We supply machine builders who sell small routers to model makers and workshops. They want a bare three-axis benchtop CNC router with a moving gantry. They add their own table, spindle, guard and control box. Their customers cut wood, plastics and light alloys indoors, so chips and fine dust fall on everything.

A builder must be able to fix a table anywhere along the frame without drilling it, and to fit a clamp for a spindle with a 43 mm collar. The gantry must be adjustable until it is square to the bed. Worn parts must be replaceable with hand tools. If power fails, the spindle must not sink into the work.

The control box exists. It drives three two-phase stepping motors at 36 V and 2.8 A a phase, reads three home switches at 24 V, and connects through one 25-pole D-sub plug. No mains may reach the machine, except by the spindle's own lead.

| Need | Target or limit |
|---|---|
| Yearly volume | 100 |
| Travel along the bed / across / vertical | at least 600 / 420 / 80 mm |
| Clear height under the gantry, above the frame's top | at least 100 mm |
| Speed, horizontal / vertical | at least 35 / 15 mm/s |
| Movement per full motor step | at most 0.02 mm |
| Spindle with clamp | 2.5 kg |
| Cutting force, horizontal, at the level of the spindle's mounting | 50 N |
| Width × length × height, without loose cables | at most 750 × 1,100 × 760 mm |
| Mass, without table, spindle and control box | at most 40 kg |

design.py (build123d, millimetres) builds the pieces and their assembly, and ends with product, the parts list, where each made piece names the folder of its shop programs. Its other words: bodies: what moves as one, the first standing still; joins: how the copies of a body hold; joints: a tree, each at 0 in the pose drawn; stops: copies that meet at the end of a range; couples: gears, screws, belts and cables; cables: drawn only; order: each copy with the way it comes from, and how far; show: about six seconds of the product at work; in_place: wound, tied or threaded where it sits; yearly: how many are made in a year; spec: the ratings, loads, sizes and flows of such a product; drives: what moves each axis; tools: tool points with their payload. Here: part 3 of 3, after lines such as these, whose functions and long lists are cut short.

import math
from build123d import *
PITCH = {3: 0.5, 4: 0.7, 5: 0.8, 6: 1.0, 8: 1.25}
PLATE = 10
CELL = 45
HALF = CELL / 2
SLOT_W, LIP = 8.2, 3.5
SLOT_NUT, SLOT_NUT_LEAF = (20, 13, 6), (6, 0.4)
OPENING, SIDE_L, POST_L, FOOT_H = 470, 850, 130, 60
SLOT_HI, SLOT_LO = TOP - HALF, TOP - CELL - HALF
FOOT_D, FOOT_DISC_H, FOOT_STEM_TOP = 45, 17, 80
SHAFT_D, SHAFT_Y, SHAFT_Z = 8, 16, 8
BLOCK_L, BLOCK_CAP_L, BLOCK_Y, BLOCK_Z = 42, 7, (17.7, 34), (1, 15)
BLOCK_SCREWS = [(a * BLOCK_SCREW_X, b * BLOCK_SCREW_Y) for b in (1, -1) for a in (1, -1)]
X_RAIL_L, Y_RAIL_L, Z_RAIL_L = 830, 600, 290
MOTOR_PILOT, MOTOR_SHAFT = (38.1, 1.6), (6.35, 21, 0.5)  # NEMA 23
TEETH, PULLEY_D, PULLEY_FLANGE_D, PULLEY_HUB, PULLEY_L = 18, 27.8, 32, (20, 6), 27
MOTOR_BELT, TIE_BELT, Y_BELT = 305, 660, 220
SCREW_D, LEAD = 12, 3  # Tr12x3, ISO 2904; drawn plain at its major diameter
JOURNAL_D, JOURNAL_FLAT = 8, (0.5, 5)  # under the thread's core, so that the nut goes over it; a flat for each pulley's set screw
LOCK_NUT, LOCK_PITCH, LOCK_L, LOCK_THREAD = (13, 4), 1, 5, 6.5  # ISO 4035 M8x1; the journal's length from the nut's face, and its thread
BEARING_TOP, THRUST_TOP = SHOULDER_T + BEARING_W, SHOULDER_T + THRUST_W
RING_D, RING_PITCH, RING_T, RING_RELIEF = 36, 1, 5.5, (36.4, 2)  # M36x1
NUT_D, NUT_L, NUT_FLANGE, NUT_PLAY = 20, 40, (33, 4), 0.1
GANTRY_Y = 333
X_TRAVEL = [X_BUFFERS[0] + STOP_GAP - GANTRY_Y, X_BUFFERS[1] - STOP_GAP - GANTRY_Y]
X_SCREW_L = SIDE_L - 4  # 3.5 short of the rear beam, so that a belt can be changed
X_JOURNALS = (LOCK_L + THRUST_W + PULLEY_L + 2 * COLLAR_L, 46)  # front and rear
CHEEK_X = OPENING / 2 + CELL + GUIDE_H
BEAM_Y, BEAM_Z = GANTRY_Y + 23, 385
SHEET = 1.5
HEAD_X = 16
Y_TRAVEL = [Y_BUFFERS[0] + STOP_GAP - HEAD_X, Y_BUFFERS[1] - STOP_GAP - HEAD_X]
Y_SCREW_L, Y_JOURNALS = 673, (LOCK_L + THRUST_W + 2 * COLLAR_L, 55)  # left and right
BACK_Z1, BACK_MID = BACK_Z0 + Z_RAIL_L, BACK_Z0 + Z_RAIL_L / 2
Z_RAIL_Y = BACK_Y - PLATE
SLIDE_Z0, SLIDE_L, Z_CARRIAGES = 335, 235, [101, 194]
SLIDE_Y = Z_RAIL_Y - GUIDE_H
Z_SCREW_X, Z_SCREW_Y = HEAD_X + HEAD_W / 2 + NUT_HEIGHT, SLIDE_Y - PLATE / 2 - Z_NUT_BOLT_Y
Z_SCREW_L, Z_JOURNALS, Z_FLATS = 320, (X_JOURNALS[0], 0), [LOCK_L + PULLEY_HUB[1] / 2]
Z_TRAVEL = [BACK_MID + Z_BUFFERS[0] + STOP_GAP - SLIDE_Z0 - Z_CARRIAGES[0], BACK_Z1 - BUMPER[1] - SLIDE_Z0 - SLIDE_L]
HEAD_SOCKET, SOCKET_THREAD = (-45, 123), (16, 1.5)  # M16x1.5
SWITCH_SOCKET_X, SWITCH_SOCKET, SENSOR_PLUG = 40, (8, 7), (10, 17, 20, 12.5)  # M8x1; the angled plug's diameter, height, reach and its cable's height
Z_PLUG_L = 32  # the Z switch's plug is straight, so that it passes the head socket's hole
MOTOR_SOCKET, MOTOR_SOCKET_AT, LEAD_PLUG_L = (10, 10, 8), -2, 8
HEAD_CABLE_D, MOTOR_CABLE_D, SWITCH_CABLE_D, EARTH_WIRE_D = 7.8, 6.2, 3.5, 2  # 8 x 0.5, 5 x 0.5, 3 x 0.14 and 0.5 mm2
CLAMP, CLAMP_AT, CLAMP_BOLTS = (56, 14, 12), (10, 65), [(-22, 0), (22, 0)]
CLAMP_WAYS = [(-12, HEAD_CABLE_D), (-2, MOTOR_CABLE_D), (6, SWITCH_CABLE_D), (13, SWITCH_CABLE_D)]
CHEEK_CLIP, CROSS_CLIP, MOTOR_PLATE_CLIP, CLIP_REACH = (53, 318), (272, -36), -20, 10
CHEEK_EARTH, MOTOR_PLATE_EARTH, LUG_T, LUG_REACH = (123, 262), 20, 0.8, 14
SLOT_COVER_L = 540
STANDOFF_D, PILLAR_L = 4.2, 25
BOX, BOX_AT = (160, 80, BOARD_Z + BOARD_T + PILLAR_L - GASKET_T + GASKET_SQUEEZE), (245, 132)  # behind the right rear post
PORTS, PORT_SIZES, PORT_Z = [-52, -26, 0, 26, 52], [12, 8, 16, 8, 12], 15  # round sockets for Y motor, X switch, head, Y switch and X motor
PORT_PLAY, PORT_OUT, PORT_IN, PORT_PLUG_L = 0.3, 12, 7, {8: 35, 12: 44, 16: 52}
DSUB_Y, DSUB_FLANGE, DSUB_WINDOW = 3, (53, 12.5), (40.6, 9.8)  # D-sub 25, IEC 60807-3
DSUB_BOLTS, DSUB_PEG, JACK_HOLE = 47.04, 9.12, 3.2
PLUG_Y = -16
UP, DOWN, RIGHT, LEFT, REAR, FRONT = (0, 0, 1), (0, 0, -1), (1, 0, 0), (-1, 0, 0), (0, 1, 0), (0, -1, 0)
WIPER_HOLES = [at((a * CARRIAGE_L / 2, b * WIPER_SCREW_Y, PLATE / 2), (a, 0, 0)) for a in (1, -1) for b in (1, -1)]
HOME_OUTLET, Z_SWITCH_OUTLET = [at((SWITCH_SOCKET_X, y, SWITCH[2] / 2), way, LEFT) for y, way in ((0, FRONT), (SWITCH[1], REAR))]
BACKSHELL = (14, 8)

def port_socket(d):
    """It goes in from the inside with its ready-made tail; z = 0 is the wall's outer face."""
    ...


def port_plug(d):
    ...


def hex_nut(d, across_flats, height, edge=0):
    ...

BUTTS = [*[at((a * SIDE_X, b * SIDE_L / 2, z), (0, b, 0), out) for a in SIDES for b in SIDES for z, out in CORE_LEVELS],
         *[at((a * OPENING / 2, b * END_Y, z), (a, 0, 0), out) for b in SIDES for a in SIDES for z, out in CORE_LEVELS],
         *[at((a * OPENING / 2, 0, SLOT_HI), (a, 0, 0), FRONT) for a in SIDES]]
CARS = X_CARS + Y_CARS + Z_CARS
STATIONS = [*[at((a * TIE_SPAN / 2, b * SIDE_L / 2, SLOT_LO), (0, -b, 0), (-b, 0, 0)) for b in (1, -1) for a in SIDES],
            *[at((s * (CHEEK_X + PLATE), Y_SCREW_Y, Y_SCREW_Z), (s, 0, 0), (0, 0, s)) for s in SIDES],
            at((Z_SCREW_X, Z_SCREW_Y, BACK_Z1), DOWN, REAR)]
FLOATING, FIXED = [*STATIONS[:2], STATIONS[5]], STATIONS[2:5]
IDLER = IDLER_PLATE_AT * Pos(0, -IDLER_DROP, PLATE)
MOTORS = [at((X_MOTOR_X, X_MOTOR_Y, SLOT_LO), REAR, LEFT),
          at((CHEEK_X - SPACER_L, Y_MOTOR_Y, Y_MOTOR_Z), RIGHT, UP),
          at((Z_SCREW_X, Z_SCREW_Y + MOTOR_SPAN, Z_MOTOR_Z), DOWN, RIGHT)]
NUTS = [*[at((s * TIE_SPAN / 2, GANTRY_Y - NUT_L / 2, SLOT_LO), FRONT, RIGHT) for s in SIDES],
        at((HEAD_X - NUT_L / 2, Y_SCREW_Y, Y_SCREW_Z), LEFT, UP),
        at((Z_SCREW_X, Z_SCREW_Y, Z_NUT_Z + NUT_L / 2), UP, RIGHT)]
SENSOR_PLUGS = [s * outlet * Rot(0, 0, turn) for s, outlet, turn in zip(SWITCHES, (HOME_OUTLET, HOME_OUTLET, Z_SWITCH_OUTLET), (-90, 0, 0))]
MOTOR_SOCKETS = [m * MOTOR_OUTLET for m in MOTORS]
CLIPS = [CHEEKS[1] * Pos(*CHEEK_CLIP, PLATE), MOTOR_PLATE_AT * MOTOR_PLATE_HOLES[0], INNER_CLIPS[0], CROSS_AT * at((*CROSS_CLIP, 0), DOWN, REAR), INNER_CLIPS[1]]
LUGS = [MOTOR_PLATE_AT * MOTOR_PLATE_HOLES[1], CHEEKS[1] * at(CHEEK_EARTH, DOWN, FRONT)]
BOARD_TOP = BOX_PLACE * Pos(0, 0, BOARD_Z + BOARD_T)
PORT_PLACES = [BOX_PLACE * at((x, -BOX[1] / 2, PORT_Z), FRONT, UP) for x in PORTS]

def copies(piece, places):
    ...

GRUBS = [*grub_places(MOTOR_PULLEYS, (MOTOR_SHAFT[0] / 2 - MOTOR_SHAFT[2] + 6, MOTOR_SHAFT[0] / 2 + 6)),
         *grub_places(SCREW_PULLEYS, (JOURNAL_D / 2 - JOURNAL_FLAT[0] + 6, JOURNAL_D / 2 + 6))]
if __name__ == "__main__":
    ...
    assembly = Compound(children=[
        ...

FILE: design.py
        *copies(port_socket(12), PORT_PLACES[::4]),  # Motor port
        *copies(hex_nut(12, 15, 3), PORT_PLACES[::4]),  # Motor port nut
        *copies(port_plug(12), PORT_PLACES[::4]),  # Motor port plug
        *copies(port_socket(8), PORT_PLACES[1::2]),  # Switch port
        *copies(hex_nut(8, 11, 3), PORT_PLACES[1::2]),  # Switch port nut
        *copies(port_plug(8), PORT_PLACES[1::2]),  # Switch port plug
        PORT_PLACES[2] * port_socket(16),  # Head port-1
        PORT_PLACES[2] * hex_nut(16, 19, 3),  # Head port nut-1
        PORT_PLACES[2] * port_plug(16),  # Head port plug-1
    ])


# ================================================================ the product
def named(piece, *numbers):
    return [f"{piece}-{n}" for n in numbers]


def run(piece, first, last):
    return named(piece, *range(first, last + 1))


def share(piece, each, *sets):
    """The copies that belong to these sets, where every set has so many."""
    return [name for k in sets for name in run(piece, each * (k - 1) + 1, each * k)]


def put(names, way, travel=40):
    return {"put": names, "from": way, "travel": travel}


def against(way):
    return tuple(-v for v in way)


def axis_of(place):
    return tuple(round(v, 6) for v in Plane(place).z_dir)


def screw_in(names, places, travel=30):
    return [put([name], axis_of(place), travel) for name, place in zip(names, places)]


CAR_PLATES = [*named("Carriage plate", 1, 2), *named("Y plate", 1, 2), *named("Carriage plate", 3, 4)]


def car(*ks):
    kinds = (("Ball block", 2), ("Ball return", 2), ("Block screw", 4), ("Wiper", 2), ("Wiper screw", 4))
    return [*[CAR_PLATES[k - 1] for k in ks], *[name for piece, each in kinds for name in share(piece, each, *ks)]]


def floating(k):
    return [f"Flange-{k}", f"Bearing outer-{k}", f"Bearing ring-{k}"]


def fixed(k):
    return [f"Thrust flange-{k}", f"Thrust bearing outer-{k}", f"Bearing ring-{k + 3}"]


def lead_nut(*ks):
    return [*named("Lead nut", *ks), *named("Nut spring", *ks), *share("Nut flange screw", 4, *ks)]


def motor(k):
    return [f"Motor front-{k}", f"Motor stator-{k}", f"Motor rear-{k}", f"Motor socket-{k}"]


def rotor(k):
    return [f"Motor rotor-{k}", f"Motor pulley-{k}", *share("Pulley screw", 2, k)]


def spindle(screw, k, pulleys):
    return [screw, f"Thrust bearing inner-{k}", *named("Collar", k, k + 4), f"Lock nut-{k}",
            *named("Screw pulley", *pulleys), *share("Pulley screw", 2, *[n + 3 for n in pulleys])]


def guide(axis, k):
    return [f"{axis} rail-{k}", *share(f"{axis} rail shaft", 2, k)]


def buffers(*ks):
    return [*named("Buffer bush", *ks), *named("Buffer", *ks)]


CAR_DOWELS = [run("Dowel", 3, 4), run("Dowel", 5, 6), run("Dowel", 7, 8), [], ["Dowel-9"], ["Dowel-10"]]


def build_car(k):
    up, along = axis_of(CARS[k - 1]), axis_of(CARS[k - 1] * WIPER_HOLES[0])
    wipers, screws = share("Wiper", 2, k), share("Wiper screw", 4, k)
    return {"group": f"car {k}", "steps": [
        {"put": [CAR_PLATES[k - 1]]}, *[put([name], FRONT if k == 3 else up) for name in CAR_DOWELS[k - 1]],
        *[put([f"Ball block-{n}", f"Ball return-{n}"], against(up)) for n in (2 * k - 1, 2 * k)],
        put(share("Block screw", 4, k), up),
        put(wipers[:1], along), put(screws[:2], along), put(wipers[1:], against(along)), put(screws[2:], against(along))]}


def build_station(name, place, flange, bearing, k, ring_k):
    out = axis_of(place)
    return {"group": f"{name} {k}", "steps": [{"put": [f"{flange}-{k}"]}, put([f"{bearing} outer-{k}", f"{bearing} inner-{k}"], out), put([f"Bearing ring-{ring_k}"], out)]}


def build_nut(k, block):
    out = axis_of(NUTS[k - 1])
    return {"group": f"nut {k}", "steps": [{"put": [block]}, put([f"Lead nut-{k}", f"Nut spring-{k}"], out, 60), put(share("Nut flange screw", 4, k), out)]}


def fit_pulley(name, k, way, travel=60):
    return [put([name], way, travel), *screw_in(share("Pulley screw", 2, k), GRUBS[2 * k - 2:2 * k])]


def build_long_drive(k, *rear_pulley):
    return {"group": f"long drive {k}", "steps": [
        {"put": [f"X screw-{k}"]}, put([f"@nut {k}"], REAR, 130), *rear_pulley, put([f"@floating {k}"], REAR),
        put([f"Collar-{k}"], FRONT, 60), *fit_pulley(f"Screw pulley-{k + 1}", k + 4, FRONT), put([f"Collar-{k + 4}"], FRONT), put([f"@fixed {k}"], FRONT), put([f"Lock nut-{k}"], FRONT)]}


def build_motor(k):
    way = axis_of(MOTORS[k - 1])
    pillars = [put(share("Motor pillar", 4, k - 1), way), put(share("Motor screw", 4, k - 1), against(way), 80)] if k > 1 else []
    return {"group": f"motor {k}", "steps": [{"put": [*motor(k), f"Motor rotor-{k}"]}, *fit_pulley(f"Motor pulley-{k}", k, way), *pillars]}


def fit_connectors(*ks):
    return [step for k in ks for step in screw_in([f"Connector-{k}", f"Connector screw-{k}"], [BUTTS[k - 1]] * 2, 40)]


def fit_buffers(ks, way):
    return [*[put(buffers(k), way) for k in ks], put(named("Buffer screw", *ks), way)]


def motor_mount(k):
    return [name for piece in ("Motor pillar", "Motor screw", "Tension screw") for name in share(piece, 4, k)]


def ports(suffix=""):
    return [f"{kind} port{suffix}-{n}" for kind, n in (("Motor", 1), ("Switch", 1), ("Head", 1), ("Switch", 2), ("Motor", 2))]


def slot_nuts(numbers, way):
    return [put([name], way, SIDE_L) for name in named("Slot nut", *numbers)]


def made(folder, material="aluminium 6061-T6", finish="aluminium", **more):
    return {"folder": folder, "material": material, "finish": finish, **more}


def profile(folder):
    return made(folder, "aluminium 6063-T6", "anodised aluminium")


def bought(name, finish, material, grams, **more):
    return {"bought": name, "finish": finish, "material": material, "grams": grams, **more}


def thread(male, d, z0, z1, pitch=None, x=0, y=0):
    return {"male": male, "d": d, "pitch": pitch or PITCH[d], "from": [x, y, z0], "to": [x, y, z1]}

def lead_screw(length, journals):
    return bought(f"lead screw Tr12x3 x {length:g}, rolled, with journals of 8 h6, a thread M8x1 and flats", "blackened steel", "steel C45", round(0.68 * length - 0.28 * sum(journals)),
                  threads=[thread(True, SCREW_D, journals[0], length - journals[1], LEAD), thread(True, JOURNAL_D, 0, LOCK_THREAD, LOCK_PITCH)])


def port_pieces(kind, d, poles):
    name = f"M{d}x1, {poles}, keyed, IP67"
    return {f"{kind} port": bought(f"panel socket {name}, with tail", "nickel", "brass C360", d, threads=[thread(True, d, -SHEET, PORT_OUT, 1)]),
            f"{kind} port nut": bought(f"panel nut M{d}x1", "nickel", "brass C360", d / 5, threads=[thread(False, d, 0, 3, 1)]),
            f"{kind} port plug": bought(f"cable plug {name}", "black plastic", "PA6", d, threads=[thread(False, d, 5, PORT_OUT, 1)])}


def switch_piece(name, finish, outlet):
    stub = {"male": True, "d": SWITCH_SOCKET[0], "pitch": 1, "from": outlet.position, "to": (outlet * Pos(0, 0, SWITCH_SOCKET[1])).position}
    return bought(name, finish, "PBT-GF30", 25, threads=[stub])


def rail_pieces(axis, length):
    name = f"twin-shaft guide rail 40 x {length}"
    return {f"{axis} rail": bought(name, "anodised aluminium", "aluminium 6063-T6", round(1.05 * length)),
            f"{axis} rail shaft": bought(name, "chrome", "hardened shaft steel", round(0.39 * length))}


def timing_belt(length):
    return bought(f"toothed belt 16 T5 / {length}, steel cords", "#a9a79c rubber", "TPU", round(0.035 * length))


def timing_pulley(bore):
    grubs = [{"male": False, "d": 4, "pitch": PITCH[4], "from": [x * PULLEY_HUB[0] / 2, y * PULLEY_HUB[0] / 2, PULLEY_HUB[1] / 2],
              "to": [x * bore / 2, y * bore / 2, PULLEY_HUB[1] / 2]} for x, y in ((1, 0), (0, 1))]
    return bought(f"toothed pulley 27 T5 / {TEETH}, bore {bore}", "aluminium", "aluminium 6061-T6", 35, threads=grubs)


BLACK_ANODISED = "black anodised"
STEPPER = "stepper motor NEMA 23 x 56, 1.8 deg, 2.8 A, 1.1 N m, with a keyed socket"
PROXIMITY = "inductive proximity sensor, block 50 x 26 x 12, 24 V 10 mA, PNP, normally closed, range 4, M8 socket"
BALL_BLOCK = "recirculating ball block for 8 mm shaft, sealed"
FOOT = "levelling foot 45, ball joint, M8 x 55"
BUFFER = "rubber buffer 20 x 9 on a steel bush"
HEAD_PLUG = "round connector M16, 7 poles and earth on the shell, keyed, 5 A, socket with potted leads, and plug"
THRUST_BEARING = "double-row angular contact ball bearing 30/8-2RS, 8 x 22 x 11"
LEAD_NUT = "anti-backlash flange nut Tr12x3, self-lubricating acetal compound, with garter spring"
IDLER_UNIT = "belt idler 30 x 20 with two sealed ball bearings, on a stud M6"
FLANGED_SCREW = bought("flanged button head screw ISO 7380-2 M5x20", "zinc steel", "bolt steel 23MnB4", 4, threads=[thread(True, 5, 0, -20)])
STANDARD = {
    "Connector screw": "ISO7380 M8x25", "Foot nut": "ISO4032 M8", "Rail screw": "ISO4762 M6x16", "Buffer screw": "ISO4762 M6x25",
    "Block screw": "ISO4762 M4x12", "Wiper screw": "ISO7380 M3x8", "Carriage screw": "ISO7380 M6x18", "Flange screw": "ISO7380 M6x16",
    "Bearing cap screw": "ISO7380 M6x18", "Lock nut": "ISO4035 M8x1", "Pulley screw": "ISO4026 M4x6", "Adjuster": "ISO4026 M4x6", "Y adjuster": "ISO4026 M4x12",
    "X nut screw": "ISO7380 M5x50", "Y nut screw": "ISO7380 M5x50", "Z nut screw": "ISO4762 M5x55", "Idler screw": "ISO7380 M6x20",
    "X motor screw": "ISO4762 M5x45", "Motor screw": "ISO4762 M5x16", "Motor plate screw": "ISO4762 M6x25", "Beam screw": "ISO7380 M8x30",
    "Cover screw": "ISO7380 M3x8", "Y plate screw": "ISO4762 M5x16", "Head screw": "ISO10642 M5x20", "Switch screw": "ISO4762 M3x16",
    "Angle screw": "ISO7380 M4x12", "X flag": "ISO7380 M6x12", "Y flag": "ISO4762 M5x35", "Z flag": "ISO4762 M5x16",
    "Flag nut": "ISO4032 M5", "Clamp screw": "ISO7380 M4x20", "Clip screw": "ISO7380 M4x10", "Box screw": "ISO7380 M6x12",
    "Standoff": "STANDOFF M3x8", "Lid screw": "ISO7380 M3x6", "Earth screw": "ISO7380 M4x8"}

EFFICIENCY = 0.33  # greased thread, the nuts' preload, belt and bearings together
TORQUES = (0.5, 0.9)  # N m that the motor pulls at 800 rpm and from rest
THRUST, PEAK_THRUST = [math.floor(2 * math.pi * torque * EFFICIENCY / LEAD * 1000) for torque in TORQUES]
TURNS = 360 / LEAD
TOOL_POINT = (HEAD_X, SLIDE_Y - PLATE - 40, SLIDE_Z0)


def cable(d, *stretches, finish="#8f8c7e plastic"):
    """A cable through stretches of (body, point, point, ...); a point may carry its direction."""
    stops = [(body, *(p if len(p) == 2 else (p, None))) for body, *points in stretches for p in points]
    through = []
    for k, (body, point, way) in enumerate(stops):
        before, here, after = (Vector(stops[min(max(i, 0), len(stops) - 1)][1]) for i in (k - 1, k, k + 1))
        way = Vector(way) if way else sum(((b - a).normalized() for a, b in ((before, here), (here, after)) if b != a), Vector())
        through.append([body, list(point), [round(v, 3) for v in way.normalized()]])
    return {"d": d, "finish": finish, "through": through}


def leaving(place, point, way):
    """A point of a placed piece, and a direction there."""
    here = (place * Pos(*point)).position
    return tuple(here), tuple((place * Pos(Vector(point) + Vector(way))).position - here)


def into_port(k):
    return leaving(PORT_PLACES[k], (0, 0, PORT_PLUG_L[PORT_SIZES[k]]), DOWN)


def trailing(way, port):
    """Down the right cheek through its clamp, in a slack loop on the floor, and on to its plug under the junction box."""
    (offset, d), out = CLAMP_WAYS[way], 9 * (3 - port)
    x, y, z, floor = CHEEK_X + PLATE + d / 2, GANTRY_Y + CLAMP_AT[0] + offset, SLOT_LO + CLAMP_AT[1], d / 2
    behind = SIDE_L / 2 + CELL + PORT_Z + 9 * port
    return [("gantry", ((x, y, z + 15), DOWN), ((x, y, z - 12), DOWN), ((x + 6 + out / 2, y, 130), (0.3, 0, -1))),
            ("frame", ((365 + out, -60, floor), FRONT), ((265, -205 - out, floor), LEFT), ((165 - out, -80, floor), REAR), (255 - out, 95, floor),
             (330 - out, 230, floor), ((392 - out, 430, floor), REAR), ((BOX_AT[0] - PORTS[port] + 40, behind, floor), LEFT), into_port(port))]


def clipped(k, d, way):
    """Straight through clip k."""
    eye = (CLIPS[k] * Pos(-CLIP_REACH, 0, d / 2 + 1)).position
    return [(tuple(eye + Vector(way) * s), way) for s in (-8, 8)]


CHEEK_OUT = CHEEK_X + PLATE
SLOT_WAY = (BEAM_Y + HALF - 2 * LIP, BEAM_Z - HALF)
SOCKET_X, SOCKET_Y, SOCKET_TOP = Z_SCREW_X + HEAD_SOCKET[0], Z_SCREW_Y + HEAD_SOCKET[1], BACK_Z1 + PLATE + BACKSHELL[1]
MOTOR_LEADS = [leaving(m, (LEAD_PLUG_L, 0, MOTOR_SOCKET[2] / 2), RIGHT) for m in MOTOR_SOCKETS]
SWITCH_LEADS = [*[leaving(p, (SENSOR_PLUG[2], 0, SENSOR_PLUG[3]), RIGHT) for p in SENSOR_PLUGS[:2]], leaving(SENSOR_PLUGS[2], (0, 0, Z_PLUG_L), UP)]
EARTH_LEADS = [leaving(p, (LUG_REACH, 0, EARTH_WIRE_D), RIGHT) for p in LUGS]
GREEN_YELLOW = "#7fa52a plastic"

# Supply. The control box is a cabinet of its own and plugs into the base socket (D-sub 25, 5 A a pin):
#   36 V, 6 A, from its fused mains supply to three chopper drivers of 2.8 A a phase, half of it at rest; its latching stop button cuts this rail;
#   24 V, 0.1 A for the home switches, on pins 13 and 25, through the junction board's fuse and diode.
# X motor: driver 1, pins 1 to 4, X motor cable 5 x 0.5 mm2.  Y motor: driver 2, pins 9 to 12, Y motor cable 5 x 0.5 mm2.
# Z motor: driver 3, pins 5 to 8, head cable 8 x 0.5 mm2, head plug, motor lead.
# X and Y switches: inputs on pins 22 and 24, their own cables 3 x 0.14 mm2.  Z switch: input on pin 23, head cable, head plug, switch lead.
# Each cable is ready-made with a plug at both ends, and is laid into open clips: only the head socket's two leads pass through a hole, one plug after the other.
# Earth: pins 14 to 17 and the shell, through the jack screws and a standoff to the bare box; from there through toothed washers and slot nuts to the frame,
#   and through the ports' shells and one core of each motor cable to the lugs on motor plate and right cheek, and to the head socket's shell in the bare head plate.
# No mains reaches the machine: a spindle brings its own lead, and is either earthed by it or double-insulated.
# There is no brake, encoder or fan: the threads lock by themselves and the steps are counted.
CABLES = [
    # X motor
    cable(MOTOR_CABLE_D, ("frame", MOTOR_LEADS[0], ((2, 349, 93), (0.15, 1, 0)), *clipped(1, MOTOR_CABLE_D, REAR),
                          ((55, 485, 88), RIGHT), ((120, 485, 80), RIGHT), ((149, 485, 48), DOWN), ((171, 485, 26), RIGHT), into_port(4))),
    cable(EARTH_WIRE_D, ("frame", EARTH_LEADS[0], ((10, 360, 122), (0, -1, -1)), ((4, 336, 104), FRONT), (MOTOR_LEADS[0][0], UP)), finish=GREEN_YELLOW),
    # head cable: its loop on the cover pays out as the carriage runs left, and is drawn riding with the carriage
    cable(HEAD_CABLE_D, ("carriage", ((SOCKET_X, SOCKET_Y, BACK_Z1 - 58), DOWN), (28, 366, 492), ((-30, 348, 468), LEFT), ((-115, 395, 466), REAR), ((-50, 458, 466), RIGHT)),
          ("gantry", ((235, 376, 522), RIGHT), ((CHEEK_OUT + 5, 376, 466), DOWN), *clipped(0, HEAD_CABLE_D, DOWN), (CHEEK_OUT + 12, 350, 300)),
          *trailing(0, 2)),
    # Z motor lead and Z switch lead
    cable(4, ("carriage", MOTOR_LEADS[2], ((SOCKET_X + 8, SOCKET_Y + 7, 664), DOWN), ((SOCKET_X - 2, SOCKET_Y - 1, SOCKET_TOP), DOWN))),
    cable(SWITCH_CABLE_D, ("carriage", SWITCH_LEADS[2], ((62, 392, 576), REAR), ((52, 411, 602), UP), ((45, 395, 628), FRONT),
                           ((SOCKET_X + 2, SOCKET_Y + 2, SOCKET_TOP), DOWN))),
    # Y motor: to the rear, away from the nut block, along the cover and out under the cheek's head
    cable(MOTOR_CABLE_D, ("gantry", MOTOR_LEADS[1], ((249, 461, 392), (1, 0, -0.4)), ((288, 458, 366), (1, -0.2, -1)), *clipped(2, MOTOR_CABLE_D, DOWN),
                          ((CHEEK_X + PLATE / 2, 432, 268), (0.4, -0.8, -0.6)), ((CHEEK_OUT + 12, 375, 245), (0, -1, -0.3))), *trailing(1, 0)),
    cable(EARTH_WIRE_D, ("gantry", EARTH_LEADS[1], ((290, 454, 357), LEFT), ((255, 454, 388), (-1, 0, 0.6)), (MOTOR_LEADS[1][0], FRONT)), finish=GREEN_YELLOW),
    # Y switch: along the beam, inside its lower rear slot
    cable(SWITCH_CABLE_D, ("gantry", SWITCH_LEADS[1], ((-299, 397, 407), DOWN), ((-299, 397, 377), DOWN), ((-298, 384, SLOT_WAY[1]), FRONT),
                           ((-285, *SLOT_WAY), RIGHT), ((285, *SLOT_WAY), RIGHT), ((298, 384, SLOT_WAY[1]), REAR), ((302, 398, 347), DOWN), *clipped(4, SWITCH_CABLE_D, DOWN),
                           ((303, 404, 266), DOWN), ((CHEEK_OUT + 1, 402, 244), (1, -0.6, -0.5)), ((CHEEK_OUT + 8, 368, 230), (0, -1, -0.3))), *trailing(2, 3)),
    # X switch
    cable(SWITCH_CABLE_D, ("gantry", SWITCH_LEADS[0], ((251, 382, 82), (1, 0, -0.9)), *clipped(3, SWITCH_CABLE_D, RIGHT), ((303, 391, 76), RIGHT),
                           ((CHEEK_OUT + 12, 392, 120), UP), ((CHEEK_OUT + 6, 386, 204), UP), ((CHEEK_OUT + 3, 371, 219), FRONT)), *trailing(3, 1)),
    # the tails of the ports, each with its plug on the board
    *[cable(d, ("frame", leaving(place, (0, 0, -SHEET - PORT_IN), DOWN), leaving(BOARD_TOP, (x, PLUG_Y, 4), REAR)))
      for place, x, d in zip(PORT_PLACES, PORTS, (4, 3, 5, 3, 4))],
]

product = {
    "name": "Benchtop CNC router with moving gantry",
    "yearly": 100,
    "pieces": {
        "Post": profile("post"), "Side beam": profile("side_beam"), "End beam": profile("end_beam"),
        "Cross member": profile("cross_member"), "Gantry beam": profile("gantry_beam"),
        "Carriage plate": made("carriage_plate"), "Y plate": made("y_plate"), "Wiper": made("wiper", "acetal (POM)", "black plastic"),
        **{name: made(folder, threads=[thread(False, RING_D, top - 1 + RING_RELIEF[1], top + RING_T, RING_PITCH)])
           for name, folder, top in (("Flange", "flange", BEARING_TOP), ("Thrust flange", "thrust_flange", THRUST_TOP))},
        "Bearing ring": made("bearing_ring", finish=BLACK_ANODISED, threads=[thread(True, RING_D, 0, RING_T, RING_PITCH)]), "Bearing cap": made("bearing_cap"),
        "Collar": made("collar", "free-cutting steel 11SMnPb30", "zinc steel"), "Spacer": made("spacer", finish=BLACK_ANODISED),
        "Motor pillar": made("motor_pillar", finish=BLACK_ANODISED), "Beam shim": made("beam_shim", "stainless steel 304", "stainless steel"),
        "Nut block": made("nut_block"), "Z nut block": made("z_nut_block"), "Idler plate": made("idler_plate"),
        "Motor plate": made("motor_plate"), "Left cheek": made("left_cheek"), "Right cheek": made("right_cheek"), "Cross plate": made("cross_plate"),
        "Cover": made("cover", "aluminium 5052-H32"), "Rear plate": made("rear_plate"), "Back plate": made("back_plate"),
        "Head bracket": made("head_bracket"), "Head plate": made("head_plate"), "Slide": made("slide"),
        "Switch angle": made("switch_angle", "aluminium 6063-T6"), "Cable clamp": made("cable_clamp", "PETG", "black plastic"),
        "Junction box": made("junction_box", "aluminium 5052-H32"), "Box lid": made("box_lid", "aluminium 5052-H32"),
        "Lid gasket": made("lid_gasket", "foam", "black foam"), "Junction board": made("junction_board", "FR4", "green"),
        **{name: {"bought": size, "finish": "zinc steel"} for name, size in STANDARD.items()},
        "Bearing outer": {"bought": "BEARING 608"}, "Bearing inner": {"bought": "BEARING 608"},
        "Thrust bearing outer": bought(THRUST_BEARING, "steel", "bearing steel 100Cr6", 14), "Thrust bearing inner": bought(THRUST_BEARING, "steel", "bearing steel 100Cr6", 6),
        "Lead nut": bought(LEAD_NUT, "black plastic", "acetal (POM)", 13, threads=[thread(False, SCREW_D, -NUT_L, NUT_FLANGE[1], LEAD)]),
        "Nut spring": bought(LEAD_NUT, "steel", "stainless spring steel 301", 1), "Nut flange screw": {"bought": "ISO4762 M3x10", "finish": "blackened steel"},
        "Idler stud": bought(IDLER_UNIT, "zinc steel", "steel C45", 26, threads=[thread(True, 6, 0, 1 - PLATE)]), "Idler roller": bought(IDLER_UNIT, "aluminium", "aluminium 6061-T6", 42),
        "Tension screw": FLANGED_SCREW, "Cross plate screw": FLANGED_SCREW,
        "Bumper": {"bought": "FOOT 10x3"}, "Dowel": {"bought": "ISO2338 4x16"}, "Beam sleeve": bought("hollow dowel 10 x 12 for M8", "steel", "steel C45", 2),
        "Connector": bought("profile connector plate, slot 8, keyed", "zinc steel", "mild steel S235", 8),
        "Slot nut": bought("roll-in slot nut M6 with spring leaves, slot 8, toothed to cut through the anodising", "zinc steel", "mild steel S235", 12, threads=[thread(False, 6, 2 - LIP, -LIP - SLOT_NUT[2])]),
        "Post cap": bought("profile end cap 45 x 90", "#6d7072 plastic", "PA6", 15),
        "Foot disc": bought(FOOT, "#4b4f5c plastic", "PA6-GF30", 22),
        "Foot stem": bought(FOOT, "zinc steel", "mild steel S235", 30, threads=[thread(True, 8, FOOT_DISC_H + 9, FOOT_STEM_TOP)]),
        **rail_pieces("X", X_RAIL_L), **rail_pieces("Y", Y_RAIL_L), **rail_pieces("Z", Z_RAIL_L),
        "Buffer bush": bought(BUFFER, "zinc steel", "mild steel S235", 7), "Buffer": bought(BUFFER, "#9c9c98 rubber", "rubber NBR", 2),
        "Ball block": bought(BALL_BLOCK, "steel", "bearing steel 100Cr6", 55, threads=[thread(False, 4, BLOCK_Z[1], BLOCK_Z[1] - 10, x=x, y=y) for x, y in BLOCK_SCREWS[:2]]),
        "Ball return": bought(BALL_BLOCK, "black plastic", "acetal (POM)", 4),
        "X screw": lead_screw(X_SCREW_L, X_JOURNALS), "Y screw": lead_screw(Y_SCREW_L, Y_JOURNALS), "Z screw": lead_screw(Z_SCREW_L, Z_JOURNALS),
        "Motor front": bought(STEPPER, "aluminium", "aluminium A380", 70), "Motor stator": bought(STEPPER, "black paint", "electrical steel M400-50A", 370),
        "Motor rear": bought(STEPPER, "aluminium", "aluminium A380", 60), "Motor rotor": bought(STEPPER, "steel", "steel C45", 200),
        "Motor socket": bought(STEPPER, "black plastic", "PA6 V0", 1), "Lead plug": bought("latching crimp plug, 4 poles at 3 mm, keyed, 5 A", "black plastic", "PA6 V0", 1),
        "Motor pulley": timing_pulley(MOTOR_SHAFT[0]), "Screw pulley": timing_pulley(JOURNAL_D),
        "Motor belt": timing_belt(MOTOR_BELT), "Tie belt": timing_belt(TIE_BELT), "Y belt": timing_belt(Y_BELT),
        "Home switch": switch_piece(PROXIMITY, "#b8a72a plastic", HOME_OUTLET), "Z switch": switch_piece(PROXIMITY + " at the back, black", "black plastic", Z_SWITCH_OUTLET),
        **{name: bought(f"{form} cable plug M8x1, 3 poles, keyed, IP67", "black plastic", "PA6", 5, threads=[thread(False, SWITCH_SOCKET[0], 1, SWITCH_SOCKET[1], 1)])
           for name, form in (("Sensor plug", "angled"), ("Z sensor plug", "straight"))},
        **port_pieces("Motor", 12, "4 poles and earth on the shell, 4 A"), **port_pieces("Switch", 8, "3 poles, 3 A"), **port_pieces("Head", 16, "7 poles and earth on the shell, 5 A"),
        "Head socket": bought(HEAD_PLUG, "nickel", "brass C360", 12, threads=[thread(True, SOCKET_THREAD[0], 0, PLATE, SOCKET_THREAD[1])]),
        "Head plug": bought(HEAD_PLUG, "#8d8a80 plastic", "PA6", 20),
        "X flag washer": bought("thick washer DIN 7349 M6", "zinc steel", "mild steel S235", 5),
        "Flag sleeve": bought("distance sleeve 8 x 5.3 x 8", "zinc steel", "mild steel S235", 2),
        "Light pipe": bought("light pipe 3 x 23, ribbed for pressing into a panel", "clear", "PC", 0.2),
        **{f"{name} cable clip": bought(f"P-clip for {d} mm cable", "black plastic", "PA6", 1)
           for name, d in (("Head", HEAD_CABLE_D), ("Motor", MOTOR_CABLE_D), ("Switch", SWITCH_CABLE_D))},
        "Slot cover": bought(f"cover strip for slot 8, {SLOT_COVER_L} long", "#6d7072 plastic", "PP", 6),
        "Earth lug": bought("toothed ring terminal M4 for 0.5 mm2", "tin", "brass C260", 1),
        "Earth washer": bought("toothed washer DIN 6798 A M6", "zinc steel", "spring steel", 0.4),
        "Corner seal": bought("bead of joint sealant", "grey rubber", "rubber CR", 0.3),
        "Base socket": bought("D-sub connector, 25 pins, right angle, 5 A, with board locks and M3 inserts", "nickel", "PBT-GF30 V0", 14, threads=[
            {"male": False, "d": 3, "pitch": PITCH[3], "from": [0, s * DSUB_BOLTS / 2, DSUB_FLANGE[1] / 2], "to": [6, s * DSUB_BOLTS / 2, DSUB_FLANGE[1] / 2]} for s in (1, -1)]),
        "Jack screw": bought("D-sub jack screw M3 x 6", "nickel", "brass C360", 1, threads=[thread(True, 3, 0, -6)]),
        "Motor plug": bought("JST VH header and keyed plug, 4 poles, 10 A", "white plastic", "PA6 V0", 3),
        "Head cable plug": bought("JST VH header and keyed plug, 7 poles, 10 A", "white plastic", "PA6 V0", 5),
        "Switch plug": bought("JST XH header and keyed plug, 3 poles, 3 A", "white plastic", "PA6 V0", 1),
        "Pillar": bought("hexagon pillar M3 x 25, male and female", "nickel", "brass C360", 5, threads=[thread(True, 3, 0, -6), thread(False, 3, PILLAR_L, PILLAR_L - 8)]),
    },
    "bodies": {
        "frame": run("Post", 1, 4),
        "X rotor": rotor(1),
        "left screw": [*spindle("X screw-1", 1, (1, 2)), "Bearing inner-1"],
        "right screw": [*spindle("X screw-2", 2, (3,)), "Bearing inner-2"],
        "idler": ["Idler roller-1"],
        "gantry": ["Left cheek-1", "Right cheek-1", "Gantry beam-1", "Cross plate-1", "Cover-1", *car(1, 2), *run("Adjuster", 1, 4), *run("Carriage screw", 1, 8),
                   *run("Beam screw", 1, 4), *run("Beam sleeve", 1, 4), *run("Cross plate screw", 1, 14), *run("Dowel", 1, 6), *run("Cover screw", 1, 6),
                   *guide("Y", 1), *guide("Y", 2), *run("Rail screw", 9, 16), *buffers(5, 6, 7, 8), *run("Buffer screw", 5, 8),
                   *run("Slot nut", 9, 16), *run("Slot nut", 21, 24), *fixed(3), *floating(3), *run("Flange screw", 9, 12), *motor(2), "Lead plug-2",
                   *motor_mount(1), "Y belt-1", *run("Beam shim", 1, 2), "Slot cover-1", *run("Motor pillar", 9, 16),
                   *run("Nut block", 1, 2), *lead_nut(1, 2), *run("X nut screw", 1, 8),
                   *run("Home switch", 1, 2), *run("Sensor plug", 1, 2), *run("Switch screw", 1, 4), "Switch angle-1", *run("Angle screw", 1, 2),
                   "Cable clamp-1", *run("Clamp screw", 1, 2), "Head cable clip-1", "Motor cable clip-2", *run("Switch cable clip", 1, 2), *named("Clip screw", 1, 3, 4, 5),
                   "Earth lug-2", "Earth screw-2"],
        "Y rotor": rotor(2),
        "Y screw": [*spindle("Y screw-1", 3, (4,)), "Bearing inner-3"],
        "carriage": ["Back plate-1", "Rear plate-1", "Head bracket-1", "Head plate-1", *car(3, 4), *run("Y adjuster", 1, 4), *run("Dowel", 7, 8),
                     *run("Y plate screw", 1, 8), *run("Head screw", 1, 6),
                     "Nut block-3", *lead_nut(3), *run("Y nut screw", 1, 4), *guide("Z", 1), *run("Rail screw", 17, 19), *buffers(9), "Buffer screw-9",
                     "Thrust bearing outer-4", "Bearing cap-1", *run("Bearing cap screw", 1, 2), *motor(3), "Lead plug-3", *motor_mount(2), "Motor belt-2",
                     "Z switch-1", "Z sensor plug-1", *run("Switch screw", 5, 6), "Y flag-1", "Flag nut-1", "Head socket-1", "Head plug-1", "Bumper-1"],
        "Z rotor": rotor(3),
        "Z screw": spindle("Z screw-1", 4, (5,)),
        "slide": ["Slide-1", *car(5, 6), *run("Adjuster", 5, 8), *run("Dowel", 9, 10), *run("Carriage screw", 9, 16),
                  "Z nut block-1", *lead_nut(4), *run("Z nut screw", 1, 2), "Z flag-1", "Flag sleeve-1"],
    },
    # Lock nuts, set screws, bearing rings, pillars and the screws of motors and guides also get a medium thread locker, which is not listed
    # The ribs that make caps and light pipes hold in raw holes are drawn as a tight fit
    # Of a header and its plug only the header is soldered; the two are drawn as one
    "joins": [
        ["Bumper-1", "Head plate-1", "glue"],
        *[[f"Post cap-{k}", f"Post-{k}", "press"] for k in range(1, 5)],
        ["Dowel-1", "Left cheek-1", "press"], ["Dowel-2", "Right cheek-1", "press"], ["Slot cover-1", "Gantry beam-1", "snap"],
        *[[name, plate, "press"] for plate, dowels in zip(CAR_PLATES, CAR_DOWELS) for name in dowels],
        *[[name, f"{side} cheek-1", "press"] for k, side in ((1, "Left"), (2, "Right")) for name in share("Beam sleeve", 2, k)],
        *[[f"Lead plug-{k}", f"Motor socket-{k}", "snap"] for k in (1, 2, 3)],
        *[[name, "Junction box-1", "glue"] for name in run("Corner seal", 1, 4)], ["Lid gasket-1", "Box lid-1", "glue"],
        *[[name, "Junction box-1", "press"] for name in run("Standoff", 1, 4)],
        *[[name, "Box lid-1", "press"] for name in run("Light pipe", 1, 3)],
        *[[name, "Junction board-1", "solder"] for name in ("Base socket-1", "Head cable plug-1", *run("Motor plug", 1, 2), *run("Switch plug", 1, 2))],
    ],
    "joints": [
        {"name": "X", "type": "slide", "on": "frame", "moves": "gantry", "at": [0, GANTRY_Y, SLOT_LO], "axis": REAR, "range": X_TRAVEL},
        {"name": "Y", "type": "slide", "on": "gantry", "moves": "carriage", "at": [HEAD_X, BEAM_Y, BEAM_Z], "axis": RIGHT, "range": Y_TRAVEL},
        {"name": "Z", "type": "slide", "on": "carriage", "moves": "slide", "at": [HEAD_X, Z_RAIL_Y - SHAFT_Z, BACK_MID], "axis": UP, "range": Z_TRAVEL},
        *[{"name": body, "type": "hinge", "on": on, "moves": body, "at": place.position, "axis": axis} for body, on, place, axis in (
            ("left screw", "frame", STATIONS[0], REAR), ("right screw", "frame", STATIONS[1], REAR), ("X rotor", "frame", MOTORS[0], REAR), ("idler", "frame", IDLER, REAR),
            ("Y screw", "gantry", STATIONS[5], RIGHT), ("Y rotor", "gantry", MOTORS[1], RIGHT),
            ("Z screw", "carriage", STATIONS[6], UP), ("Z rotor", "carriage", MOTORS[2], UP))],
    ],
    "couples": [
        {"follows": "left screw", "drive": "X", "ratio": -TURNS, "between": ["X screw-1", "Lead nut-1"]},
        {"follows": "right screw", "drive": "left screw", "between": ["Screw pulley-3", "Screw pulley-2"], "belt": "Tie belt-1"},
        {"follows": "idler", "drive": "left screw", "between": ["Idler roller-1", "Screw pulley-2"], "belt": "Tie belt-1", "crossed": True},
        {"follows": "right screw", "drive": "X", "ratio": -TURNS, "between": ["X screw-2", "Lead nut-2"]},
        {"follows": "X rotor", "drive": "left screw", "between": ["Motor pulley-1", "Screw pulley-1"], "belt": "Motor belt-1"},
        {"follows": "Y screw", "drive": "Y", "ratio": -TURNS, "between": ["Y screw-1", "Lead nut-3"]},
        {"follows": "Y rotor", "drive": "Y screw", "between": ["Motor pulley-2", "Screw pulley-4"], "belt": "Y belt-1"},
        {"follows": "Z screw", "drive": "Z", "ratio": -TURNS, "between": ["Z screw-1", "Lead nut-4"]},
        {"follows": "Z rotor", "drive": "Z screw", "between": ["Motor pulley-3", "Screw pulley-5"], "belt": "Motor belt-2"},
    ],
    "stops": [
        {"joint": "X", "at": X_TRAVEL[0], "between": ["Wiper-1", "Buffer-1"]}, {"joint": "X", "at": X_TRAVEL[1], "between": ["Wiper-2", "Buffer-2"]},
        {"joint": "Y", "at": Y_TRAVEL[0], "between": ["Wiper-6", "Buffer-5"]}, {"joint": "Y", "at": Y_TRAVEL[1], "between": ["Wiper-5", "Buffer-6"]},
        {"joint": "Z", "at": Z_TRAVEL[0], "between": ["Wiper-10", "Buffer-9"]}, {"joint": "Z", "at": Z_TRAVEL[1], "between": ["Slide-1", "Bumper-1"]},
    ],
    "drives": [{"joint": axis, "by": [f"Motor stator-{k}", f"Motor rotor-{k}"], "rated": THRUST, "peak": PEAK_THRUST, "speed": speed, "brake": False}
               for k, axis, speed in ((1, "X", 40), (2, "Y", 40), (3, "Z", 20))],
    "tools": [{"on": "Slide-1", "at": TOOL_POINT, "payload_kg": 2.5}],
    "cables": CABLES,
    # The belts are endless: each is looped over its screw before the flange is bolted on, and over its motor pulley before the motor is;
    "order": [
        # The machine is built on two trestles, open from below, and gets its feet last.
        # the frame: its connector screws are only started here, and drawn tight through the access holes once it is square
        {"put": ["Cross member-1"]}, *fit_connectors(17, 18),
        {"group": "left beam", "steps": [{"put": ["Side beam-1"]}, *slot_nuts((18, 4, 3, 2, 1, 17), FRONT)]},
        {"group": "right beam", "steps": [{"put": ["Side beam-2"]}, *slot_nuts((20, 8, 7, 6, 5, 19, 39), FRONT)]},
        put(["@left beam"], REAR, SIDE_L), put(["@right beam"], REAR, SIDE_L), *fit_connectors(*range(1, 9)),
        put(run("Post", 1, 4), UP, 150), put(["Slot nut-38"], UP, POST_L),
        {"group": "front beam", "steps": [{"put": ["End beam-1"]}, *slot_nuts((30, 29, 40, 32, 31), RIGHT), *fit_connectors(9, 10, 11, 12)]},
        {"group": "rear beam", "steps": [{"put": ["End beam-2"]}, *slot_nuts((25, 26, 34, 33, 27, 28, 36, 35, 37), RIGHT), *fit_connectors(13, 14, 15, 16)]},
        put(["@front beam"], UP, 120), put(["@rear beam"], UP, 120), put(run("Post cap", 1, 4), UP),
        put(["X flag washer-1"], LEFT), put(["X flag-1"], LEFT),
        # the long guides: on every carriage the screws of the set block are only started on the bench, and drawn tight on the rail once its adjusters are set
        *[build_car(k) for k in range(1, 7)],
        *[step for k, way in ((1, LEFT), (2, RIGHT)) for step in (
            {"group": f"long guide {k}", "steps": [{"put": guide("X", k)}, put([f"@car {k}"], REAR, 150), put(share("Adjuster", 2, k), UP)]},
            put([f"@long guide {k}"], way, 80), put(share("Rail screw", 4, k), way), *fit_buffers((2 * k - 1, 2 * k), way))],
        *[build_station("floating", place, "Flange", "Bearing", k, k) for k, place in enumerate(FLOATING, 1)],
        *[build_station("fixed", place, "Thrust flange", "Thrust bearing", k, k + 3) for k, place in enumerate(FIXED, 1)],
        *[build_nut(k, block) for k, block in enumerate([*run("Nut block", 1, 3), "Z nut block-1"], 1)],
        build_long_drive(1, *fit_pulley("Screw pulley-1", 4, REAR)), build_long_drive(2),
        put(["@long drive 1"], DOWN, 80), put(["@long drive 2"], DOWN, 80),
        put(run("Flange screw", 5, 8), REAR, 20), put(run("Flange screw", 1, 4), FRONT, 20), {"put": ["Tie belt-1"], "in_place": "wound"},
        {"group": "tensioner", "steps": [{"put": ["Idler plate-1"]}, put(["Idler stud-1", "Idler roller-1"], REAR)]}, put(["@tensioner"], DOWN, 60), put(["Idler screw-1"], REAR),
        *[build_motor(k) for k in (1, 2, 3)],
        {"group": "motor mount", "steps": [{"put": ["Motor plate-1"]}, put(["Motor cable clip-1", "Earth lug-1"], RIGHT), put(["Clip screw-2", "Earth screw-1"], RIGHT)]},
        put(["@motor mount"], UP, 100), put(run("Motor plate screw", 1, 4), FRONT), put(run("Spacer", 1, 4), FRONT), put(["@motor 1"], FRONT),
        put(run("X motor screw", 1, 4), FRONT, 110), {"put": ["Motor belt-1"], "in_place": "wound"},
        # the beam with its left cheek, on the bench
        {"group": "portal", "steps": [
            {"put": ["Gantry beam-1"]}, *slot_nuts((21, 9, 10, 11, 12, 22, 24, 16, 15, 14, 13, 23), RIGHT),
            *[step for k, way in ((1, UP), (2, DOWN)) for step in (
                put(guide("Y", k), way), put(share("Rail screw", 4, k + 2), way), put([f"@car {k + 2}"], RIGHT, 350), *fit_buffers((2 * k + 3, 2 * k + 4), way))],
            put(["Back plate-1"], FRONT), put(run("Y plate screw", 1, 4), FRONT),
            {"group": "cross drive", "steps": [{"put": ["Rear plate-1"]}, put(["@nut 3"], REAR), put(run("Y nut screw", 1, 4), REAR, 55), put(["Flag nut-1"], LEFT), put(["Y flag-1"], LEFT),
                                               put(["Y screw-1"], LEFT, 400), put(["Collar-3"], LEFT), *fit_pulley("Screw pulley-4", 7, RIGHT, 80)]},
            put(["@cross drive"], REAR), put(run("Y plate screw", 5, 8), REAR), put(run("Y adjuster", 1, 4), REAR),
            {"group": "left side", "steps": [{"put": ["Left cheek-1"]}, put(["Dowel-1"], DOWN), put(run("Beam sleeve", 1, 2), RIGHT), put(["Beam shim-1"], RIGHT),
                                             put(["Home switch-2"], RIGHT), put(run("Switch screw", 3, 4), RIGHT), put(["Sensor plug-2"], DOWN, 15)]},
            put(["@left side"], LEFT, 60), put(run("Beam screw", 1, 2), LEFT),
            put(["@fixed 3"], LEFT), put(run("Flange screw", 9, 10), LEFT), put(["Collar-7"], LEFT), put(["Lock nut-3"], LEFT)]},
        # each cheek goes sideways onto the dowels of its carriage; the right cheek gets as many shims as are then measured between the beam's end and its carriage
        {"put": ["@portal"], "path": [[-15, 0, 0], [0, 0, 200]]}, put(run("Carriage screw", 1, 4), LEFT),
        {"put": ["Slot cover-1"], "path": [[0, 7, 0], [SLOT_COVER_L, 0, 0]]},
        {"group": "right side", "steps": [{"put": ["Right cheek-1"]}, put(["Dowel-2"], DOWN), put(run("Beam sleeve", 3, 4), LEFT), put(["Beam shim-2"], LEFT),
                                          put(["Motor cable clip-2", "Switch cable clip-2", "Earth lug-2"], LEFT), put([*named("Clip screw", 3, 5), "Earth screw-2"], LEFT)]},
        put(["@right side"], RIGHT, 60), put(run("Carriage screw", 5, 8), RIGHT), put(run("Beam screw", 3, 4), RIGHT),
        put(["@floating 3"], RIGHT), put(run("Flange screw", 11, 12), RIGHT),
        put(["@motor 2"], LEFT), put(run("Tension screw", 1, 4), RIGHT), {"put": ["Y belt-1"], "in_place": "wound"},
        # the cross plate gets its pillars on the bench; the nut blocks are screwed down on them from above
        {"group": "underside", "steps": [{"put": ["Cross plate-1"]}, put(["Switch angle-1"], UP), put(run("Angle screw", 1, 2), UP, 50),
                                         put(["Home switch-1"], FRONT), put(named("Switch screw", 1, 2), FRONT), put(["Sensor plug-1"], RIGHT, 15),
                                         *[step for k in range(8) for step in (put([f"Motor pillar-{k + 9}"], UP), put([f"Cross plate screw-{k + 7}"], DOWN))],
                                         put(["Switch cable clip-1"], UP), put(["Clip screw-4"], UP)]},
        put(["@underside"], DOWN, 80), put(run("Cross plate screw", 1, 6), DOWN), {"put": run("X nut screw", 1, 8), "path": [[0, 0, 60], [0, -150, 0]]},
        # the head
        put(["Head bracket-1"], REAR), put(run("Head screw", 1, 2), FRONT), put(guide("Z", 1), FRONT), put(run("Rail screw", 17, 19), FRONT),
        put(["@car 5"], UP, 220), put(["@car 6"], UP, 120), put(run("Adjuster", 5, 8), LEFT), *fit_buffers((9,), FRONT),
        put(["Slide-1"], FRONT), put(run("Carriage screw", 9, 16), FRONT),
        {"group": "head", "steps": [
            {"put": ["Head plate-1"]}, put(["Thrust bearing outer-4", "Thrust bearing inner-4"], DOWN), put(["Bearing cap-1"], DOWN), put(run("Bearing cap screw", 1, 2), DOWN),
            {"group": "Z spindle", "steps": [{"put": ["Z screw-1"]}, put(["Collar-4"], UP, 60)]}, put(["@Z spindle"], DOWN, 80),
            put(["Collar-8"], UP, 50), put(["Screw pulley-5"], UP, 60), put(["Lock nut-4"], UP), *screw_in(share("Pulley screw", 2, 8), GRUBS[14:]),
            put(["@nut 4"], DOWN, 150), put(["Head socket-1", "Head plug-1"], DOWN), put(["Bumper-1"], DOWN)]},
        put(["@head"], UP, 300), put(run("Head screw", 3, 6), UP), put(run("Z nut screw", 1, 2), RIGHT, 60),
        put(["@motor 3"], UP), put(run("Tension screw", 5, 8), DOWN), {"put": ["Motor belt-2"], "in_place": "wound"},
        put(["Flag sleeve-1"], RIGHT), put(["Z flag-1"], RIGHT), put(["Z switch-1"], RIGHT), put(run("Switch screw", 5, 6), RIGHT),
        # the electrics and the cover
        {"group": "box", "steps": [{"put": ["Junction box-1"]}, put(run("Standoff", 1, 4), FRONT), {"put": run("Corner seal", 1, 4), "in_place": "poured"},
                                   put(ports(), UP, 20), put(ports(" nut"), DOWN, 15)]},
        put(["@box"], REAR),
        *[step for k in (1, 2) for step in ({"group": f"box screw {k}", "steps": [{"put": [f"Box screw-{k}"]}, put([f"Earth washer-{k}"], FRONT)]}, put([f"@box screw {k}"], REAR, 50))],
        {"group": "board", "steps": [{"put": ["Junction board-1"]}, put(["Base socket-1", "Head cable plug-1", *run("Motor plug", 1, 2), *run("Switch plug", 1, 2)], REAR)]},
        {"put": ["@board"], "path": [[-8, 0, 0], [0, 40, 0]]}, put(run("Jack screw", 1, 2), RIGHT), put(run("Pillar", 1, 4), REAR),
        {"group": "lid", "steps": [{"put": ["Box lid-1"]}, put(["Lid gasket-1"], FRONT), put(run("Light pipe", 1, 3), REAR)]}, put(["@lid"], REAR), put(run("Lid screw", 1, 4), REAR),
        {"put": ["Lead plug-1"], "path": [[0, 0, -12], [0, -150, 0]]}, put(run("Lead plug", 2, 3), REAR), put(["Z sensor plug-1"], REAR, 15), put(ports(" plug"), DOWN, 15),
        put(["Cable clamp-1", "Head cable clip-1"], RIGHT), put([*run("Clamp screw", 1, 2), "Clip screw-1"], RIGHT),
        put(["Cover-1"], REAR, 160), put(run("Cover screw", 1, 2), UP), put(run("Cover screw", 3, 6), REAR),
        *[{"group": f"foot {k}", "steps": [{"put": [f"Foot disc-{k}", f"Foot stem-{k}"]}, put([f"Foot nut-{k}"], UP)]} for k in range(1, 5)],
        *[put([f"@foot {k}"], DOWN) for k in range(1, 5)],
    ],
    "show": [{"move": move, "seconds": seconds} for move, seconds in (
        ({"X": -150, "Y": -200}, 1), ({"Z": -70}, 0.5), ({"X": -600}, 1), ({"Y": 170}, 0.9), ({"X": -150}, 1), ({"Y": -200}, 0.9),
        ({"X": -600, "Y": 170}, 1.1), ({"Z": 0}, 0.5), ({"X": 0, "Y": 0}, 1.2))],
    "spec": {"size": [676, 978, 688], "grams": 34000, "volts": 36,
             "loads": [{"on": "Slide-1", "newtons": 50, "way": RIGHT, "at": TOOL_POINT}, {"on": "Slide-1", "newtons": 50, "way": REAR, "at": TOOL_POINT}]},
}
